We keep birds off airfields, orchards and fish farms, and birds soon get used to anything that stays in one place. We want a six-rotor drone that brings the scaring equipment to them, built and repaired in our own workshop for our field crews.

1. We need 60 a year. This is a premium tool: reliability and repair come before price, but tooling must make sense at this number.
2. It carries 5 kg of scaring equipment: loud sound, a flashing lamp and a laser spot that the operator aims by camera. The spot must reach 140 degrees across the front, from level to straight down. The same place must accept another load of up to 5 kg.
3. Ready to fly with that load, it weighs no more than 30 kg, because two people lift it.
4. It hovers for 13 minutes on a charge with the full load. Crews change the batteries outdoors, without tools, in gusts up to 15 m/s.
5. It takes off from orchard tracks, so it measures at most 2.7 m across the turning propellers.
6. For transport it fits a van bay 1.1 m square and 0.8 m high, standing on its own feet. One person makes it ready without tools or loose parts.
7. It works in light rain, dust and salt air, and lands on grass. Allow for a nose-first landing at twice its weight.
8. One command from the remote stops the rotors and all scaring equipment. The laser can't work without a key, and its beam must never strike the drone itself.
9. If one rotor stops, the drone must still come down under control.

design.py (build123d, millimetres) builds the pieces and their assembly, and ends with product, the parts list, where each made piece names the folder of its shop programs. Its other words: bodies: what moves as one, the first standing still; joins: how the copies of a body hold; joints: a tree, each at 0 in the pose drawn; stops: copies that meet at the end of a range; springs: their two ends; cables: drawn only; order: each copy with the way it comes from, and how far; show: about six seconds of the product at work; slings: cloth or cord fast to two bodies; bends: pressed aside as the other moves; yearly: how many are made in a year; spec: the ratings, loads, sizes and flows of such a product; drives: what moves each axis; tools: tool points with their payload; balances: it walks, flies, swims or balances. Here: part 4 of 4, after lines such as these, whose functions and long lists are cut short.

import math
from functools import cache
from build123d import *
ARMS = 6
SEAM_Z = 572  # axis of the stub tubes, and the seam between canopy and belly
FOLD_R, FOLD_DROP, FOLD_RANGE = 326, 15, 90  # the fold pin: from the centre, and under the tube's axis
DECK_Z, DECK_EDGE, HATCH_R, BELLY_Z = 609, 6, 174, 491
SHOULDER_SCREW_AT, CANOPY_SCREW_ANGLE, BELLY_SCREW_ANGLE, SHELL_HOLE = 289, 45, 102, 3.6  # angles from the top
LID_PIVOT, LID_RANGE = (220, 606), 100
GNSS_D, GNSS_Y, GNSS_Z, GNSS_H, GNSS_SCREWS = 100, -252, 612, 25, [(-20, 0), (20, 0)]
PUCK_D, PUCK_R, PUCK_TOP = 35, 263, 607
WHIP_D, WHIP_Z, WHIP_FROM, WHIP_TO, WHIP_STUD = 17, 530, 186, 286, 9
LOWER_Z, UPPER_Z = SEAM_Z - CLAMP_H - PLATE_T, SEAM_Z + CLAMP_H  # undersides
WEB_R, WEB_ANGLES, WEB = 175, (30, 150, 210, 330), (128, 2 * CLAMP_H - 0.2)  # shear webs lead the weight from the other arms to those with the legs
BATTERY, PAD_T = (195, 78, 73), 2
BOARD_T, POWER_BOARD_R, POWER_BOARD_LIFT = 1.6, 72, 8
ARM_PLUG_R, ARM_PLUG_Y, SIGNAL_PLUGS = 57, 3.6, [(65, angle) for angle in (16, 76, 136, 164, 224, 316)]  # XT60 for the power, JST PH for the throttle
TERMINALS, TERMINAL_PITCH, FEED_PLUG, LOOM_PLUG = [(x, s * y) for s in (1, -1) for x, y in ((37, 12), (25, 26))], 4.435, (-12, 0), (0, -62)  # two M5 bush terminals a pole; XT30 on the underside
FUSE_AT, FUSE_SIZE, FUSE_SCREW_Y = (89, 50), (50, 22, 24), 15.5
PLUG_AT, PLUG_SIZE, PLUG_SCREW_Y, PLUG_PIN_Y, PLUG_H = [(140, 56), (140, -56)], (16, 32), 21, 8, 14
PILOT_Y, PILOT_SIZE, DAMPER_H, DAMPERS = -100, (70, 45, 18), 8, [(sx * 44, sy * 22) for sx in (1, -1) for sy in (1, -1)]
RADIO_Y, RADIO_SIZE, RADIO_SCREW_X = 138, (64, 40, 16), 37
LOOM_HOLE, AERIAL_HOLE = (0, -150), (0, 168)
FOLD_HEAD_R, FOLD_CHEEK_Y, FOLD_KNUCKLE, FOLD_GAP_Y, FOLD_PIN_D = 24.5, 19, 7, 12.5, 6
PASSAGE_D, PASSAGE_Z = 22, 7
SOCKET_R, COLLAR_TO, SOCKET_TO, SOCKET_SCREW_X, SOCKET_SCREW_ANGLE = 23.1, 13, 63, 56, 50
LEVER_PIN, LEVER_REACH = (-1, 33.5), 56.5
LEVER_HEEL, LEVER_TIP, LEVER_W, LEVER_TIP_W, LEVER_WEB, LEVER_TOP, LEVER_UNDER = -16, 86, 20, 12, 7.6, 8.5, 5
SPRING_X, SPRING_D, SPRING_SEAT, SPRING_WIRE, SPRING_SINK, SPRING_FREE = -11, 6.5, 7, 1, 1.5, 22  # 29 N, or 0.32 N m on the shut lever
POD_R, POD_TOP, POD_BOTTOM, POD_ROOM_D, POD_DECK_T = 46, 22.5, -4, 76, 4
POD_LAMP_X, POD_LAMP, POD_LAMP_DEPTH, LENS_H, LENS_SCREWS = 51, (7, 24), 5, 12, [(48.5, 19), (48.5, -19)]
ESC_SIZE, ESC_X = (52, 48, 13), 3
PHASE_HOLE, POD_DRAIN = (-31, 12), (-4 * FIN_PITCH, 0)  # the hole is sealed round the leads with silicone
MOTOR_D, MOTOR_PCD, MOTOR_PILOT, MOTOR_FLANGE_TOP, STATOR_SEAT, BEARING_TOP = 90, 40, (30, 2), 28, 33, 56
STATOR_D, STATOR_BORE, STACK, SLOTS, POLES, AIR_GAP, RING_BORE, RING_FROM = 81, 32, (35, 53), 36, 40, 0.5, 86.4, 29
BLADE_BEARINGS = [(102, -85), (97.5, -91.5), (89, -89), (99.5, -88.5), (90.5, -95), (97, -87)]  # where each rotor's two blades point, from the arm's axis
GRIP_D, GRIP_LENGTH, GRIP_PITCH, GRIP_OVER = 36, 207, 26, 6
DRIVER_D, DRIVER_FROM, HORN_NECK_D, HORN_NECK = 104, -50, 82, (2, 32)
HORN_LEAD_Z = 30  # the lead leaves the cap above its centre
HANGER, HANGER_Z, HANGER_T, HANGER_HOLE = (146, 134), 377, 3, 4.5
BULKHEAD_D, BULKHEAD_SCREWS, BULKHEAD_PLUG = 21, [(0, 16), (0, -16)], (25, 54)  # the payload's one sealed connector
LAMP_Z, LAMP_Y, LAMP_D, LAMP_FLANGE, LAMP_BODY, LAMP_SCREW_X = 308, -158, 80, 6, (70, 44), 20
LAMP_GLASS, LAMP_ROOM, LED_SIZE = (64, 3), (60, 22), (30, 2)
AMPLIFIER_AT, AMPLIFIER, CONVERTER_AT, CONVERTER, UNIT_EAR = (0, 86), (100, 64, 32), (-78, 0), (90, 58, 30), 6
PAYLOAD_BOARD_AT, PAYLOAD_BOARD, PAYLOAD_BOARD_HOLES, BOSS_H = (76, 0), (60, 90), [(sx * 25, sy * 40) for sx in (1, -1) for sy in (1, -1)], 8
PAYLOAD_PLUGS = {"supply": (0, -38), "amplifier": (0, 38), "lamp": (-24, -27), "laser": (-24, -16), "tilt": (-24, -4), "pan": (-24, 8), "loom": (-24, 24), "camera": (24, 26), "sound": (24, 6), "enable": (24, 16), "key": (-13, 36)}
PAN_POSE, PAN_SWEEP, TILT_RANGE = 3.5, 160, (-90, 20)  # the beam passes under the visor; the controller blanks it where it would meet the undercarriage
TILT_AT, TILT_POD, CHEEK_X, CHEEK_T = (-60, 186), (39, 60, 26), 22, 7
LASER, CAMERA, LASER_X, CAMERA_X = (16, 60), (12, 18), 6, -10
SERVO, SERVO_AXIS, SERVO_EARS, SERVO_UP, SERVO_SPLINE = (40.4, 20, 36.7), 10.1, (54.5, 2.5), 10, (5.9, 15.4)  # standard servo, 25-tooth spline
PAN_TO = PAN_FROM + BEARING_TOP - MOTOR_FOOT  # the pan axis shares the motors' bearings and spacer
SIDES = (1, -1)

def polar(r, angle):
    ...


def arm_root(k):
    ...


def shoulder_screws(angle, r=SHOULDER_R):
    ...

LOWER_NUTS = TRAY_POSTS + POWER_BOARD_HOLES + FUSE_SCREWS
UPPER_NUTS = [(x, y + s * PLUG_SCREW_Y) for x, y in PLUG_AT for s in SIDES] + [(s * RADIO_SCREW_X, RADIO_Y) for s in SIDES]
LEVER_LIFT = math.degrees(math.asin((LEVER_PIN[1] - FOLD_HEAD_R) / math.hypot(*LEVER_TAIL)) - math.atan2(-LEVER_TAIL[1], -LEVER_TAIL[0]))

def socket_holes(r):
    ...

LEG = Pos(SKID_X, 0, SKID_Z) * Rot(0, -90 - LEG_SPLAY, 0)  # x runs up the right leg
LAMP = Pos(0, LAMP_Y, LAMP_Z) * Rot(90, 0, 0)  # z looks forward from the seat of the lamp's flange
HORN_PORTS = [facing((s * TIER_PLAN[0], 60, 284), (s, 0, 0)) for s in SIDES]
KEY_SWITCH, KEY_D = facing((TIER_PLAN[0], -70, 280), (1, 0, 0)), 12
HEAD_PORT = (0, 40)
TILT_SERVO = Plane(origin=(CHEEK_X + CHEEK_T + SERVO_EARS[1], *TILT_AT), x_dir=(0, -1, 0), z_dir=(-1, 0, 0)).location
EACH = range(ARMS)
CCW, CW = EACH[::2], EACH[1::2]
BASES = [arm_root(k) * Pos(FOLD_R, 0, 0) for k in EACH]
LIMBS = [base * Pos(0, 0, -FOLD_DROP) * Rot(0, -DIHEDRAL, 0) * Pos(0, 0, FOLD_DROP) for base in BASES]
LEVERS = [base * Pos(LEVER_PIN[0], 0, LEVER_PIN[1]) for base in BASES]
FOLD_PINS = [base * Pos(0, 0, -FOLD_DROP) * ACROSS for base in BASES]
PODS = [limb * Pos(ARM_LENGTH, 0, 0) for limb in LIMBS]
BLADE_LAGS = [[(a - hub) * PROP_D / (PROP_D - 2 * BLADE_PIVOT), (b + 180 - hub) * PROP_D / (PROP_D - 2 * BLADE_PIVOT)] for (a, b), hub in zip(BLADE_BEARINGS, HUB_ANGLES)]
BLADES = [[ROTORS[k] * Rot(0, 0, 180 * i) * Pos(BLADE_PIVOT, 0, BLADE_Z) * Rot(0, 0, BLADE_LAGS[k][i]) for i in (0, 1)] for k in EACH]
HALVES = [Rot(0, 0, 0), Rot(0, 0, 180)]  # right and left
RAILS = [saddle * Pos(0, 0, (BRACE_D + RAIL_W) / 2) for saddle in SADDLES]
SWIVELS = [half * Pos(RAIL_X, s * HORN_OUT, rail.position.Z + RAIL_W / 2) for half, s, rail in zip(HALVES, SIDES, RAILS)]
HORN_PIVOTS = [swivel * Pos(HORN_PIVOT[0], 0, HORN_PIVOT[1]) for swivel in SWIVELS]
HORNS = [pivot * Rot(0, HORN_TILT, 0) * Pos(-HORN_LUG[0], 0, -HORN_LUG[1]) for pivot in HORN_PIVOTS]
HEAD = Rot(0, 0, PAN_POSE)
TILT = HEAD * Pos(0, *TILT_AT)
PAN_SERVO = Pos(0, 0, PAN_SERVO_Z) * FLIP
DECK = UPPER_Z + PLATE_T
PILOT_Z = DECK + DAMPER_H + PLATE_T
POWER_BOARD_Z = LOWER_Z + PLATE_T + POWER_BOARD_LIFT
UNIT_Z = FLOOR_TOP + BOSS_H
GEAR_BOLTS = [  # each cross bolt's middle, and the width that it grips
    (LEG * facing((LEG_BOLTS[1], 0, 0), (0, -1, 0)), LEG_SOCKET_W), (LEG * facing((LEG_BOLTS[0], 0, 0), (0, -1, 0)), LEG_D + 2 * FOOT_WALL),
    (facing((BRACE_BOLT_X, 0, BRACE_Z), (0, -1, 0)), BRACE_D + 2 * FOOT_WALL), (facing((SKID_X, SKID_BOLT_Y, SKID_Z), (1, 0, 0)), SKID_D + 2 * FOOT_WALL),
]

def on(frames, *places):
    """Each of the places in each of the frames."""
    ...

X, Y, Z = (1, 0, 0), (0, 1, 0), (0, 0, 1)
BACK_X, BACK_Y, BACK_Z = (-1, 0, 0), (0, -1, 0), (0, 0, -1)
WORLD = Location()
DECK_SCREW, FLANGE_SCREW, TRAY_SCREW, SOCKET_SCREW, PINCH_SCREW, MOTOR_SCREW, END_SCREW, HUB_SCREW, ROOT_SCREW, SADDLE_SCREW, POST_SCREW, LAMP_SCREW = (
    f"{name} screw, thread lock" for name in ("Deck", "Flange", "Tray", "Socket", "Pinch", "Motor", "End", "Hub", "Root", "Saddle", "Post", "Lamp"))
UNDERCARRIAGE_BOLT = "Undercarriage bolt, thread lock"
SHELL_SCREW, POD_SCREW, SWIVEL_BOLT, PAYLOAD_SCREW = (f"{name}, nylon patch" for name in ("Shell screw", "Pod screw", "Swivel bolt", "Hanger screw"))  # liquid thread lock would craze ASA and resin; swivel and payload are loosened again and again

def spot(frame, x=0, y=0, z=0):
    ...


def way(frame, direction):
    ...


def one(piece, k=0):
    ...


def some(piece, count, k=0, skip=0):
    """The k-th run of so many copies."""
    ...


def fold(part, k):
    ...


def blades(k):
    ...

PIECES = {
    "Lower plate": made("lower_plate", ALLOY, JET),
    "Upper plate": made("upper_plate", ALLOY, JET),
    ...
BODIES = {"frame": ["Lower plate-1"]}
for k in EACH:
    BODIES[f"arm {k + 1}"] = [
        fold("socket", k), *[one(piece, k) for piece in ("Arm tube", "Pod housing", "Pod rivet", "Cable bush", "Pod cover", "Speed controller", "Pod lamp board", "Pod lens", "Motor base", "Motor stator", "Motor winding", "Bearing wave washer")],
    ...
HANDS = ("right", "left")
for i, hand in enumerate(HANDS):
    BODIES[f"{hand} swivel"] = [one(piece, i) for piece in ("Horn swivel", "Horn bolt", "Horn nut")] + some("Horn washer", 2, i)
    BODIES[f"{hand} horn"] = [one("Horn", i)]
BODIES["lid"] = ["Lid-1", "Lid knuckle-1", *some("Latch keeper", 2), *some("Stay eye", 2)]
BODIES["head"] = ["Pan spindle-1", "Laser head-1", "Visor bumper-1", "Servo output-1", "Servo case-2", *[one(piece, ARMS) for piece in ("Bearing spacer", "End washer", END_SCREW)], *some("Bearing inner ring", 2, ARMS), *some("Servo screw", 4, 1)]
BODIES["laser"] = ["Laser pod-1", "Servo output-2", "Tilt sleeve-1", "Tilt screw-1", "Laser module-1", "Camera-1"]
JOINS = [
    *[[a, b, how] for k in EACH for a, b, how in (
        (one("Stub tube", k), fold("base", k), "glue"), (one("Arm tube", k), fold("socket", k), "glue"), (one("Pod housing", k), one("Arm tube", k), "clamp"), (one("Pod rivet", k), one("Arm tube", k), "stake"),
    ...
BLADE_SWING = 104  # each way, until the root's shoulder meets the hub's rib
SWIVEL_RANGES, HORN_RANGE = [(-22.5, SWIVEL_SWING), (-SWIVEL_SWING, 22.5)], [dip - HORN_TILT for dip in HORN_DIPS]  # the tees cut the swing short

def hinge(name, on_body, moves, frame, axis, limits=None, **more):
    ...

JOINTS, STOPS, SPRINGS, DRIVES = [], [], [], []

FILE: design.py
for k in EACH:
    n, hand = k + 1, -1 if k in CW else 1
    JOINTS += [
        hinge(f"latch {n}", "frame", f"lever {n}", LEVERS[k], BACK_Y, (0, LEVER_LIFT)),
        hinge(f"fold {n}", "frame", f"arm {n}", FOLD_PINS[k], BACK_Z, (0, FOLD_RANGE), after={f"latch {n}": round(LEVER_LIFT, 2)}, holds_by=[fold("lever", k), one("Latch pin", 2 * k + 1)]),
        hinge(f"rotor {n}", f"arm {n}", f"rotor {n}", PODS[k] * Pos(0, 0, BEARING_TOP), (0, 0, hand)),
        *[hinge(f"blade {n}{'ab'[i]}", f"rotor {n}", f"blade {n}{'ab'[i]}", BLADES[k][i], Z, [s * BLADE_SWING - BLADE_LAGS[k][i] for s in (-1, 1)], holds_by=[blade, one("Root washer", 4 * k + i)])
          for i, blade in enumerate(blades(k))]]
    STOPS += [{"joint": f"latch {n}", "at": round(LEVER_LIFT, 2), "between": [fold("lever", k), fold("base", k)]}]
    STOPS += [{"joint": f"fold {n}", "at": angle, "between": [fold("socket", k), fold("base", k)]} for angle in (0, FOLD_RANGE)]
    SPRINGS += [{"copy": one("Lever spring", k), "from": ["frame", spot(BASES[k], LEVER_PIN[0] + SPRING_X, 0, FOLD_HEAD_R - SPRING_SINK)], "to": [f"lever {n}", spot(LEVERS[k], SPRING_X, 0, LEVER_UNDER + SPRING_SINK)]}]
    # 0.095 N m an ampere: 49 N of thrust at 2400 rpm and 20 A; 149 N at 4200 rpm and 59 A, on a full pack
    DRIVES += [{"joint": f"rotor {n}", "by": [one("Motor stator", k), one("Motor rotor ring", k)], "rated": 1.9, "peak": 5.5, "speed": 4200 * 6, "brake": False}]

for i, hand in enumerate(HANDS):
    JOINTS += [hinge(f"{hand} horn swivel", "frame", f"{hand} swivel", SWIVELS[i], Z, SWIVEL_RANGES[i], holds_by=[one("Horn swivel", i), one("Horn rail", i)]),
               hinge(f"{hand} horn tilt", f"{hand} swivel", f"{hand} horn", HORN_PIVOTS[i], Y, HORN_RANGE, holds_by=[one("Horn", i), one("Horn swivel", i)])]
JOINTS += [
    hinge("lid", "frame", "lid", Pos(0, *LID_PIVOT), BACK_X, (0, LID_RANGE), holds_by=["Lid latch-1", "Latch keeper-1"]),
    hinge("pan", "frame", "head", Pos(0, 0, PAN_TO), Z, [s * PAN_SWEEP / 2 - PAN_POSE for s in (-1, 1)]),
    hinge("tilt", "head", "laser", TILT, BACK_X, TILT_RANGE)]
STOPS += [{"joint": "lid", "at": LID_RANGE, "between": ["Lid knuckle-1", "Hinge bracket-1"]}]  # these touch, but the stays take a push on the open lid
DRIVES += [{"joint": joint, "by": [one("Servo case", i), one("Servo output", i)], "rated": 0.65, "peak": 2, "speed": 90, "brake": False} for i, joint in enumerate(("pan", "tilt"))]


def put(what, direction=Z, travel=40, frame=WORLD, **more):
    return {"put": [what] if isinstance(what, str) else what, "from": way(frame, direction), "travel": travel, **more}


def first(copy):
    return {"put": [copy]}


def singly(names, frames, travel=20):
    """Screws that each come along their own axis."""
    return [put(name, Z, travel, frame) for name, frame in zip(names, frames)]


def bearing(number):
    return [one("Bearing outer ring", number), one("Bearing inner ring", number)]


def arm_steps(k):
    n, pod, limb, base = k + 1, PODS[k], LIMBS[k], BASES[k]
    up, down = (lambda what, travel=40: put(what, Z, travel, pod)), (lambda what, travel=40: put(what, BACK_Z, travel, pod))
    pin = lambda number, travel: [put(one("Latch pin", number), BACK_Y, travel, base), put(one("Latch pin clip", number), Z, 12, base)]
    return [
        {"group": f"bell {n}", "steps": [first(one("Motor bell", k)), up(one("Motor shaft", k), 50), down(one("Motor rotor ring", k), 45)]},
        {"group": f"motor {n}", "steps": [
            first(one("Motor base", k)), down(bearing(2 * k), 12), up(one("Bearing spacer", k)), up(one("Bearing wave washer", k), 12), up(bearing(2 * k + 1), 12), up([one("Motor stator", k), one("Motor winding", k)]), up(f"@bell {n}", 50), down(one("End washer", k), 10), down(one(END_SCREW, k), 15)]},
        {"group": f"heat sink {n}", "steps": [first(one("Pod cover", k)), up(one("Speed controller", k), 20)]},
        {"group": f"pod {n}", "steps": [
            first(one("Pod housing", k)), put(one("Cable bush", k), BACK_X, 80, pod), up(f"@motor {n}", 20), down(some(MOTOR_SCREW, 4, k), 45), down(one("Pod lamp board", k), 30), down(one("Pod lens", k), 25), down(f"@heat sink {n}"), down(some(POD_SCREW, 6, k), 25)]},
        {"group": f"arm {n}", "steps": [
            first(fold("socket", k)), put(one("Arm tube", k), X, 60, limb), *singly(some(SOCKET_SCREW, 2, k), on([limb], *socket_holes(SOCKET_R))), *pin(2 * k + 1, 25),
            put(f"@pod {n}", X, 65, limb), up(some(PINCH_SCREW, 4, k), 25), up(one("Pod rivet", k), 15)]},
        {"group": f"clamp {n}", "steps": [first(one("Root clamp", k)), put(one("Root dowel", k), BACK_Z, 15)]},
        {"group": f"hub {n}", "steps": [first(one("Propeller hub", k)), down(some("Blade pin", 2, k), 30)]},
        {"group": f"root {n}", "steps": [first(fold("base", k)), put(one("Stub tube", k), BACK_X, 50, base)]},
    ]


def fold_steps(k):
    base = BASES[k]
    return [
        put(f"@arm {k + 1}", X, 25, LIMBS[k]), put(some("Fold washer", 2, k), BACK_Z, 20, base), put(one("Fold pin", k), BACK_Y, 50, base), put(one("Fold pin clip", k), BACK_Z, 15, base),
        put(one("Lever spring", k), Z, 25, base), put(fold("lever", k), Z, 25, base), put(one("Latch pin", 2 * k), BACK_Y, 25, base), put(one("Latch pin clip", 2 * k), Z, 12, base)]


def propeller_steps(k):
    """A rotor's two blades are first paired on a knife-edge balance."""
    up = lambda what: put(what, Z, 30, PODS[k])
    return [up(f"@hub {k + 1}"), up(some(HUB_SCREW, 4, k)), up(some("Root washer", 2, 2 * k)), up(blades(k)), up(some("Root washer", 2, 2 * k + 1)), up(some("Wave washer", 2, k)), up(one("Hub plate", k)), up(some(ROOT_SCREW, 2, k))]


def cross_bolt(i, j):
    frame, bolt = HALVES[i] * GEAR_BOLTS[j][0], one("Tee bolt" if j > 1 else "Leg bolt", 2 * i + j % 2)
    return [put(bolt, Z, 50, frame), put(one("Gear nut", 4 * i + j), BACK_Z, 12, frame)]


def foot_steps(i):
    half = HALVES[i]
    return [first(one("Skid tee", i)), put(one("Skid", i), Y, 320, half), *cross_bolt(i, 3), *[put(sleeve, (0, s, 0), GRIP_LENGTH + 10, half) for sleeve, s in zip(some("Skid sleeve", 2, i), SIDES)],
            put(one("Leg", i), X, 90, half * LEG), *cross_bolt(i, 1)]


def horn_steps(i):
    half, rail = HALVES[i], RAILS[i]
    return [
        {"group": f"{HANDS[i]} rail", "steps": [first(one("Horn rail", i)), put(some("Slot nut", 3, i), BACK_Y, 60), put(one("Slot nut", 6 + i), Y, 160)]},
        put(f"@{HANDS[i]} rail", Z, 20, rail), put(one("Rail saddle", i), BACK_Z, 25, rail), put(some("Clamp washer", 3, i), BACK_Z, 10, rail), put(some(SADDLE_SCREW, 3, i), BACK_Z, 35, rail),
        put(one("Horn swivel", i), Z, 20), put(one("Clamp washer", 6 + i), Z, 20), put(one(SWIVEL_BOLT, i), Z, 20), put(one("Horn", i), (0.3, 0, 1), 24, half),
        put(one("Horn washer", 2 * i), BACK_Y, 10, half), put(one("Horn bolt", i), BACK_Y, 40, half), put(one("Horn washer", 2 * i + 1), Y, 45, half), put(one("Horn nut", i), Y, 45, half)]


ORDER = [
    *[step for k in EACH for step in arm_steps(k)],
    {"group": "controller", "steps": [first("Controller plate-1"), put("Flight controller-1"), put(some(DECK_SCREW, 2, skip=8), BACK_Z, 15)]},
    {"group": "canopy", "steps": [
        first("Canopy-1"), put("Lid gasket-1"), put("Hinge bracket-1", (0, 1, 0.3)), put("Nose bracket-1", (0, -1, 0.3)), put(some("Heading antenna", 2)), put(some("Antenna cap", 2))]},
    {"group": "lid", "steps": [first("Lid-1"), put("Lid knuckle-1", (0, 1, 0.5)), put(some("Latch keeper", 2)), put(some("Stay eye", 2), BACK_Z)]},
    {"group": "laser", "steps": [first("Laser pod-1"), put(["Laser module-1", "Camera-1"], BACK_Y, 70, HEAD)]},
    {"group": "head", "steps": [
        first("Laser head-1"), put("Visor bumper-1", BACK_Y, 20, HEAD), put("@laser", BACK_Z, 50), put("Tilt sleeve-1", BACK_X, 15, HEAD), put("Tilt screw-1", BACK_X, 25, HEAD),
        put(["Servo case-2", "Servo output-2"], X, 30, HEAD), put(some("Servo screw", 4, 1), X, 15, HEAD)]},
    {"group": "pan bearing", "steps": [first("Pan housing-1"), put(bearing(2 * ARMS), BACK_Z, 12), put(one("Bearing spacer", ARMS)), put(one("Bearing wave washer", ARMS), Z, 12), put(bearing(2 * ARMS + 1), Z, 12), put("Pan spindle-1", Z, 60)]},
    {"group": "payload floor", "steps": [
        first("Payload floor-1"), put("@pan bearing", BACK_Z, 50), put(some("Floor screw", 3, skip=8), BACK_Z, 15), put(["Servo case-1", "Servo output-1"]), put(some("Servo screw", 4)),
        put(["Amplifier-1", "Converter-1", "Payload board-1"], Z, 90), put(some("Floor screw", 8)), put("@head", BACK_Z, 20), put(one("End washer", ARMS), BACK_Z, 10), put(one(END_SCREW, ARMS), BACK_Z, 15)]},
    {"group": "lamp", "steps": [first("Lamp body-1"), *[put(piece, BACK_Y, 30) for piece in ("Lamp LED-1", "Lamp reflector-1", "Lamp glass-1")]]},
    {"group": "payload", "steps": [
        first("Payload housing-1"), *singly(some("Small grommet", 2, skip=1), HORN_PORTS, 15), put(some("Hanger insert", 2), Y, 15), put(some("Hanger insert", 2, 1), BACK_Y, 15),
        put("Payload socket-1"), put(some("Housing screw", 2, skip=8), Z, 15), put("Laser key switch-1", X, 25), put("Panel nut-1", BACK_X, 25),
        put("@lamp", BACK_Y, 55), put(some(LAMP_SCREW, 2), Y, 15), put("@payload floor", BACK_Z, 90), put(some("Housing screw", 4), Z, 25), put(some("Housing screw", 4, 1), BACK_Y, 15)]},
    *[{"group": f"{hand} foot", "steps": foot_steps(i)} for i, hand in enumerate(HANDS)],
    {"group": "undercarriage", "steps": [
        first("Brace-1"), *[step for i, hand in enumerate(HANDS) for step in (put(f"@{hand} foot", X, 50, HALVES[i]), *cross_bolt(i, 2))], put("Belly-1", Z, 45), put("Large grommet-2", BACK_Z, 15),
        *[step for i in range(2) for step in (put(one("Leg socket", i), X, 110, HALVES[i] * LEG), *cross_bolt(i, 0), put(one("Whip antenna", i), X, 50, HALVES[i]))]]},
    {"group": "upper plate", "steps": [first("Upper plate-1"), put(some("Clinch nut", len(UPPER_NUTS), skip=len(LOWER_NUTS)), BACK_Z, 10), put(["Large grommet-1", "Small grommet-1"], Z, 15)]},
    {"group": "battery tray", "steps": [first("Battery tray-1"), put("Battery pad-1"), put("Battery end pad-1", BACK_X, 10), put("Battery end pad-2", X, 10)]},
    first("Lower plate-1"), put(some("Clinch nut", len(LOWER_NUTS)), BACK_Z, 10),
    put(some("Payload post", 4), BACK_Z), put(some(POST_SCREW, 4)), put(some("Board standoff", 4) + some("Tray standoff", 4)), put(["Power board-1", "Main fuse-1"]), put(some(DECK_SCREW, 6)),
    put([f"@clamp {k + 1}" for k in EACH]), put(some("Frame web", len(WEB_ANGLES))), put([f"@root {k + 1}" for k in EACH]), put(some("Root clamp", ARMS, 1)), put("@upper plate"),
    put(some("Clamp bolt", 16), Z, 70), put(some("Clamp nut", 16), BACK_Z, 12),
    put("@undercarriage", BACK_Z, 200), put(some(UNDERCARRIAGE_BOLT, 8), Z, 70), *singly(some(SHELL_SCREW, 2 * ARMS, 1), shoulder_screws(BELLY_SCREW_ANGLE)),
    put([*some("Battery socket", 2), "Radio-1"]), put([*some(FLANGE_SCREW, 4), *some(DECK_SCREW, 2, skip=6)]), put(some("Damper", 4)), put("@controller"),
    put("@canopy", Z, 70), *singly(some(SHELL_SCREW, 2 * ARMS), shoulder_screws(CANOPY_SCREW_ANGLE)),
    put("Hanger plate-1", BACK_Z, 20), put(some(POST_SCREW, 4, 1), BACK_Z, 15), {"put": ["@payload"], "path": [[0, 0, -34], [0, 400, 0]]},
    put(some(PAYLOAD_SCREW, 2), Y, 15), put(some(PAYLOAD_SCREW, 2, 1), BACK_Y, 15), put("Payload plug-1", Z, 15),
    *horn_steps(0), *horn_steps(1),
    *[step for k in EACH for step in fold_steps(k)],
    *[step for k in EACH for step in propeller_steps(k)],
    put("@battery tray", Z, 60), put(some(TRAY_SCREW, 4)), put("Battery-1", Z, 80), put("Battery-2", Z, 80), {"put": some("Battery strap", 2), "in_place": "tied"}, put(some("Battery plug", 2)),
    put("@lid", Z, 50), put(some("Lid friction washer", 2), Y, 25), put("Lid bolt-1", X, 40), put("Lid nut-1", BACK_X, 12), {"put": some("Lid stay", 2), "in_place": "tied"},
    put(some("Lid latch", 2), (0, 0.6, 1), 20), put(some("Latch screw", 2), Z, 15), put("Satellite antenna-1"), put(some("Antenna screw", 2), BACK_Z, 15),
]


def via(body, frame, *stations):
    return [[body, spot(frame, *point), way(frame, direction)] for point, direction in stations]


def fixed(*stations):
    return via("frame", WORLD, *stations)


def cable(d, colour, through):
    return {"d": d, "finish": f"{colour} rubber", "through": through}


COIL_R, COIL_PITCH = 11, 110  # the leads lie in a loose coil in each arm, which gives the fold 50 of slack


def arm_cables(k):
    body, root, pad, face = f"arm {k + 1}", arm_root(k), POWER_BOARD_Z + BOARD_T - SEAM_Z, ESC_X - ESC_SIZE[0] / 2
    coil = lambda y, z: [((50 + COIL_PITCH * i / 4, y + COIL_R * side, z - PASSAGE_Z + COIL_R * up), (COIL_PITCH / math.tau, COIL_R * up, -COIL_R * side)) for i in range(1, 12) for up, side in [polar(1, 90 * i)]]
    out = lambda y, z: via("frame", BASES[k], ((-180, y, z - PASSAGE_Z), X), ((-14, y, z), X)) + via(body, LIMBS[k], ((16, y, z), X), *coil(y, z))
    r, angle = SIGNAL_PLUGS[k]
    plug_x, plug_y = polar(r, angle - 60 * k)
    return [
        *[cable(4.5, colour, via("frame", root, ((POWER_BOARD_R, s * ARM_PLUG_Y, pad + 4.5), X)) + out(3 * s, 5) + via(body, PODS[k], ((-64, 2.5 * s, 3), X), ((face, 2.5 * s, 2), X)))
          for s, colour in zip(SIDES, ("red", "black"))],
        cable(2, "white", via("frame", root, ((plug_x, plug_y, pad), Z), ((plug_x + 16, 0.7 * plug_y, -5), (1, -plug_y / 80, 0)), ((122, 0.45 * plug_y, -3), (1, -plug_y / 80, 0.1))) + out(0, 11)
              + via(body, PODS[k], ((-64, 0, 8), X), ((-40, -2, 8), (1, -0.2, 0)), ((face, -9, 2), X))),
        *[cable(3.6, "black", via(body, PODS[k], ((-19, y, POD_BOTTOM + ESC_SIZE[2] - 4), (-1, 0, 0.6)), ((PHASE_HOLE[0], y, 24), Z), ((PHASE_HOLE[0], y, STACK[0] - 3.5), Z))) for y in (-3.7, 0, 3.7)],
        *[cable(1.2, colour, via(body, PODS[k], ((face + ESC_SIZE[0], s, -2), X), ((POD_LAMP_X - 2, s, -1), (1, 0, 0.2)))) for s, colour in zip(SIDES, ("red", "black"))]]


def battery_cables():
    """6 AWG from the packs and between the sockets; two 10 AWG leads side by side to each pole's two terminals."""
    end, top, under, pad, level = BATTERY[0] / 2, DECK + 3 + PLUG_H, DECK - PLUG_H, POWER_BOARD_Z + BOARD_T + 7, LOWER_Z + 20
    (x, y), (fuse_x, fuse_y), half = PLUG_AT[0], FUSE_AT, FUSE_SIZE[0] / 2
    inner, outer = y - PLUG_PIN_Y, y + PLUG_PIN_Y
    leads = [cable(8, colour, fixed(((end, y0 + s * PLUG_PIN_Y, top + 19), (1, 0, 0.3)), ((x, side * y + s * PLUG_PIN_Y, top), BACK_Z)))
             for y0, side in zip((y, -38), SIDES) for s, colour in zip(SIDES, ("black", "red"))]
    lug = lambda k: ((*TERMINALS[k], pad), (-0.8, -math.copysign(0.6, TERMINALS[k][1]), 0))
    return [
        *leads,
        cable(8, "red", fixed(((x, inner, under), BACK_Z), ((fuse_x + half, fuse_y, level - 6), BACK_X))),
        *[cable(5.5, "red", fixed(((fuse_x - half, fuse_y - 3 * s, level), BACK_X), lug(k))) for k, s in enumerate(SIDES)],
        *[cable(5.5, "black", fixed(((x, 2.8 * s - inner, under), BACK_Z), ((fuse_x + half, 3 * s - inner, level - 3), BACK_X), ((fuse_x - half + 8, 3 * s - inner, level - 3), BACK_X), lug(k))) for k, s in enumerate(SIDES, 2)],
        cable(8, "black", fixed(((x, outer, under), BACK_Z), ((134, 38, LOWER_Z + 7.5), (-0.35, -1, -0.15)), ((127, 0, LOWER_Z + 7), BACK_Y), ((134, -38, LOWER_Z + 7.5), (0.35, -1, 0.15)), ((x, -outer, under), Z)))]


def avionics_cables():
    front, rear, port = PILOT_Y - PILOT_SIZE[1] / 2 + 1, PILOT_Y + PILOT_SIZE[1] / 2 - 1, PILOT_Z + 8
    return [
        cable(5, "grey", fixed(((*LOOM_PLUG, POWER_BOARD_Z + BOARD_T), Z), ((0, -80, 575), BACK_Y), ((7.5, -135, 581), BACK_Y), ((7.5, -153, 599), Z), ((7.5, -135, port), Y), ((7.5, front, port), Y))),
        cable(3.5, "grey", fixed(((-7.5, rear, port), Y), ((-21, -65, port), BACK_X), ((-92, -65, 612), BACK_X), ((-110, -45, 609), Y), ((-110, 100, 607), Y), ((-85, 126, 607), X), ((-RADIO_SIZE[0] / 2, 126, 607), X))),
        cable(3, "black", fixed(((0, -233, GNSS_Z), BACK_Z), ((0, -222, 596), (0, 0.8, -0.6)), ((0, -207, 588), Y), ((0, -197, 588), Y), ((3, -186.5, 596), (0.2, 0.4, 1)), ((9, -175, 603.5), (0.3, 1, 0.1)), ((22, -140, port), Y), ((22, front, port), Y))),
        *[cable(1.2, "black", fixed(((s * (PUCK_R - 8), 0, PUCK_TOP - 8.6), BACK_Z), ((s * (PUCK_R - 13), 0, 593.4), (-s, 0, 0)), ((s * 203, 0, 594), (-s, 0, 0)), ((s * 186, 0, 602), (-s, 0, 0)), ((s * 130, -8, 602), (-s, -0.5, 0)),
                                    ((s * 106, -60, 602), (-0.4 * s, -1, 0)), ((s * 58, PILOT_Y, port), (-s, 0, 0)), ((s * PILOT_SIZE[0] / 2, PILOT_Y, port), (-s, 0, 0)))) for s in SIDES],
        *[cable(1.8, "black", fixed(((s * (WHIP_FROM - WHIP_STUD), 0, WHIP_Z), (-s, 0, 0)), ((s * 130, 0, WHIP_Z), (-s, 0, 0)), ((s * 85, 70, 534), (-0.6 * s, 0.8, 0)), ((s * 8, 150, 536), (-0.3 * s, 1, 0)), ((s * 3, 164, 550), Z),
                                    ((s * 1.5, AERIAL_HOLE[1], 599), Z), ((s * 3, RADIO_Y + RADIO_SIZE[1] / 2, 608), BACK_Y))) for s in SIDES],
        cable(4, "black", fixed(((-7.5, front, port), BACK_Y), ((-7.5, -136, port), BACK_Y), ((-7.5, -153, 599), BACK_Z), ((-7.5, -153, 546), BACK_Z), ((-5, -133, 526), Y), ((2, -24, 520), Y), *to_payload(2.5, -2))),
        cable(2, "yellow", fixed(((0, RADIO_Y + RADIO_SIZE[1] / 2, 611), Y), ((0, AERIAL_HOLE[1] + 2, 599), BACK_Z), ((0, 164, 548), BACK_Z), ((0, 140, 526), BACK_Y), ((2, 24, 520), BACK_Y), *to_payload(2.5, 2)))]


def to_payload(x, y):
    """The last stretch of the payload's tail: through the belly's grommet into the plug."""
    return ((x, y, BELLY_Z + 5), BACK_Z), ((x, y, HANGER_Z + BULKHEAD_PLUG[1] + 6), BACK_Z)


SERVO_CORES = [(-1, "brown"), (0, "red"), (1, "orange")]


def plugged(name, rise=18, offset=0):
    """The last stretch of a cable, down onto its plug on the payload board."""
    x, y = (a + b for a, b in zip(PAYLOAD_BOARD_AT, PAYLOAD_PLUGS[name]))
    return ((x + offset, y, UNIT_Z + rise), BACK_Z), ((x + offset, y, UNIT_Z + BOARD_T), BACK_Z)


def payload_cables():
    inlet, side, pins = CONVERTER[0] / 2, AMPLIFIER[0] / 2, HANGER_Z - 15
    horn_end = lambda i: via(f"{HANDS[i]} horn", HORNS[i], ((DRIVER_FROM - 8, 0, HORN_LEAD_Z), X), ((DRIVER_FROM, 0, HORN_LEAD_Z), X))
    to_head = lambda x, name, *over, core=0: fixed(*[(p, [-v for v in d]) for p, d in plugged(name, 18, 2.5 * core)[::-1]], *over, *[((x, HEAD_PORT[1] + 1.5 * core, z), BACK_Z) for z in (290, 245)])
    pod_end = lambda x, y: via("head", HEAD, ((x, 6, 206), BACK_Y)) + via("laser", TILT, ((x, TILT_POD[1] / 2 + 4, 0), BACK_Y), ((x, y, 0), BACK_Y))
    return [
        *[cable(3, colour, fixed(((FEED_PLUG[0], 2.5 * s, POWER_BOARD_Z - 10), BACK_Z), *to_payload(-2, 1.6 * s))) for s, colour in zip(SIDES, ("red", "black"))],  # plugged in before the board is screwed down
        *[cable(3, colour, fixed(((-4, y + 2, pins), BACK_Z), ((-32 + y, 27 + y, 334), (-0.65, 0.65, -0.4)), ((-68 + y, 62, 294), BACK_Z), ((-68 + y, inlet, 278), BACK_Y))) for y, colour in zip((2.5, -2.5), ("red", "black"))],
        cable(4, "black", fixed(((4, -3, pins), BACK_Z), ((30, 16, 332), (0.7, 0.5, -0.5)), *plugged("loom"))),
        cable(2, "blue", fixed(((-56, inlet, 284), Y), ((-50, 52, 306), (0.3, 0, 1)), ((0, 52, 326), X), ((78, 34, 318), (0.8, -0.6, -0.2)), *plugged("enable", 26))),
        *[cable(1.3, "red", via("frame", KEY_SWITCH * Pos(0, 2 * s, 0), ((0, 0, -20), BACK_Z)) + fixed(((86 + s, -56, 296), (-0.2, 0.8, 0.6)), ((68 + s, 14, 304), (-0.2, 1, 0)), *plugged("key", 22, 1.25 * s))) for s in SIDES],
        *[cable(3, colour, fixed(((-66 + 3 * s, -inlet, 278), BACK_Y), ((-44, -68 + 2 * s, 280), X), ((46, -68 + 2 * s, 296), X), *plugged("supply", 18, -2.5 * s))) for s, colour in zip(SIDES, ("red", "black"))],
        *[cable(3, colour, fixed(((side, 64 + 2 * s, 292), X), ((68, 58 + 2 * s, 298), (0.6, -0.8, 0)), *plugged("amplifier", 18, 2.5 * s))) for s, colour in zip(SIDES, ("red", "black"))],
        cable(2, "grey", fixed(((side, 75, 290), X), ((96, 50, 306), (0.2, -1, 0)), *plugged("sound", 24))),
        cable(3, "black", via("frame", LAMP, ((0, 0, LAMP_FLANGE - LAMP_ROOM[1]), BACK_Z), ((0, 0, -LAMP_BODY[1] - 8), BACK_Z)) + fixed(((38, -48, 308), (0.6, 0.8, 0)), *plugged("lamp"))),
        *[cable(1.3, colour, via("frame", PAN_SERVO, ((SERVO_AXIS, -1.5 * i, -22.7), X)) + fixed(*plugged("pan", 28, 2.5 * i))) for i, colour in SERVO_CORES],
        *[cable(1.3, colour, to_head(3, "tilt", ((36, 18, 302 + 1.5 * i), (-0.6, 0.8, 0)), core=i) + via("head", HEAD, ((24, 8, 210 + 1.5 * i), (0.6, -0.7, -0.3)))
                + via("head", HEAD * TILT_SERVO, *[((SERVO_AXIS - SERVO[0] - out, 1.5 * i, -22.7), X) for out in (6, 0)])) for i, colour in SERVO_CORES],
        cable(2, "black", to_head(0, "laser", ((30, 16, 308), (-0.5, 0.85, 0))) + pod_end(LASER_X, TILT_POD[1] / 2)),
        cable(2, "black", to_head(-3, "camera", ((50, 36, 314), BACK_X)) + pod_end(CAMERA_X + 2, CAMERA[1] - TILT_POD[1] / 2)),
        cable(4, "black", fixed(((side, 102, 284), X), ((88, 80, 284), (0.6, -0.8, 0))) + via("frame", HORN_PORTS[0], ((0, 0, -4), Z), ((0, 0, 2), Z))
              + fixed(((142, 60, 256), BACK_Z), ((138, 90, 216), (0.1, 1, 0))) + horn_end(0)),  # it hangs in a loop, the slack for swivel and tilt
        cable(4, "yellow", fixed(((-side, 102, 284), BACK_X), ((-88, 80, 284), (-0.6, -0.8, 0))) + via("frame", HORN_PORTS[1], ((0, 0, -4), Z), ((0, 0, 2), Z))
              + fixed(((-142, 60, 256), BACK_Z), ((-138, 90, 216), (-0.1, 1, 0))) + horn_end(1))]


# Rails and what they reach; 2 x 6S packs in series, whose anti-spark plugs are the isolator
#   44.4 V: 60 A in hover at 25.5 kg, 78 A at 30 kg, 124 A with all drives at their rating; the flight controller holds the sum of the controllers' reported currents to 175 A
#     (twice the weight, for seconds), so a motor's 59 A peak is for single rotors in a gust or a turn. Packs 270 A; QS8 plugs 150 A, 300 A peak; 6 AWG or twin 10 AWG silicone leads 165 A;
#     two 85 A terminals a pole; board 180 A. The 125 A fuse is the weakest link, and bears 175 A for half a minute
#     main fuse -> power board -> six 80 A speed controllers on 12 AWG pairs with XT60 plugs -> three 14 AWG phases to each motor; no brakes and no encoders
#   12 V 0.1 A from each speed controller: its pod lamp
#   5 V 2 A from the power board's regulator: flight controller -> radio, satellite antenna (CAN) and the two heading antennas (coax); the same loom carries six throttle signals, their telemetry and the pack voltage
#   44.4 V 4 A through the power board's fuse and the payload plug: converter -> 12 V 15 A -> payload board -> amplifier and its two horns, strobe lamp
#   5 V 3 A from the payload board's regulator: pan and tilt servos, camera (its video goes through the payload plug to the radio), and the laser through its key switch
#   3.3 V on the payload board: its controller, at the level of the flight controller's lines
#   Stop: the remote's kill command stops all six controllers and drops the ARMED line, which is wired to the converter's enable: the whole payload goes dead. A controller that loses its throttle signal stops too
#   The frame is joined to neither pole. The plugs on the cables' ends and the braid round each arm's leads aren't drawn
CABLES = [*[lead for k in EACH for lead in arm_cables(k)], *battery_cables(), *avionics_cables(), *payload_cables()]


def every(joint, value):
    return {f"{joint} {k + 1}": value for k in EACH}


# the blades stow along their arms
STOWED = {f"blade {k + 1}{'ab'[i]}": math.copysign(175, angle) - angle for k in EACH for i, angle in enumerate(BLADE_BEARINGS[k])}

product = {
    "name": "Six-rotor folding bird-control drone",
    "yearly": 60,
    "balances": True,
    "pieces": PIECES,
    "bodies": BODIES,
    "joins": JOINS,
    "joints": JOINTS,
    "bends": [[one("Lid latch", i), other] for i in range(2) for other in (one("Latch keeper", i), "Lid-1")],
    "slings": [[stay, "frame", "lid"] for stay in some("Lid stay", 2)],
    "stops": STOPS,
    "springs": SPRINGS,
    "drives": DRIVES,
    "tools": [{"on": "Hanger plate-1", "at": [0, 0, HANGER_Z], "payload_kg": 5}],
    "cables": CABLES,
    "order": ORDER,
    "show": [
        {"move": {**STOWED, **every("latch", round(LEVER_LIFT, 2))}, "seconds": 0.6},
        {"move": every("fold", FOLD_RANGE), "seconds": 0.8},
        {"move": every("fold", 0), "seconds": 0.8},
        {"move": {**dict.fromkeys(STOWED, 0), **every("latch", 0)}, "seconds": 0.6},
        {"light": True, "move": {**every("rotor", 3 * 360), "pan": 60, "tilt": -45}, "seconds": 1.2, "steady": True},
        {"move": {**every("rotor", 7 * 360), "pan": -70, "tilt": -70}, "seconds": 1.5, "steady": True},
        {"move": {**every("rotor", 10 * 360), "pan": 0, "tilt": 0}, "seconds": 1.2, "steady": True},
    ],
    "spec": {"grams": 25500, "volts": 44.4, "watts": 2860, "run_hours": 0.22, "use": "outdoor", "rpm": 3000},
}
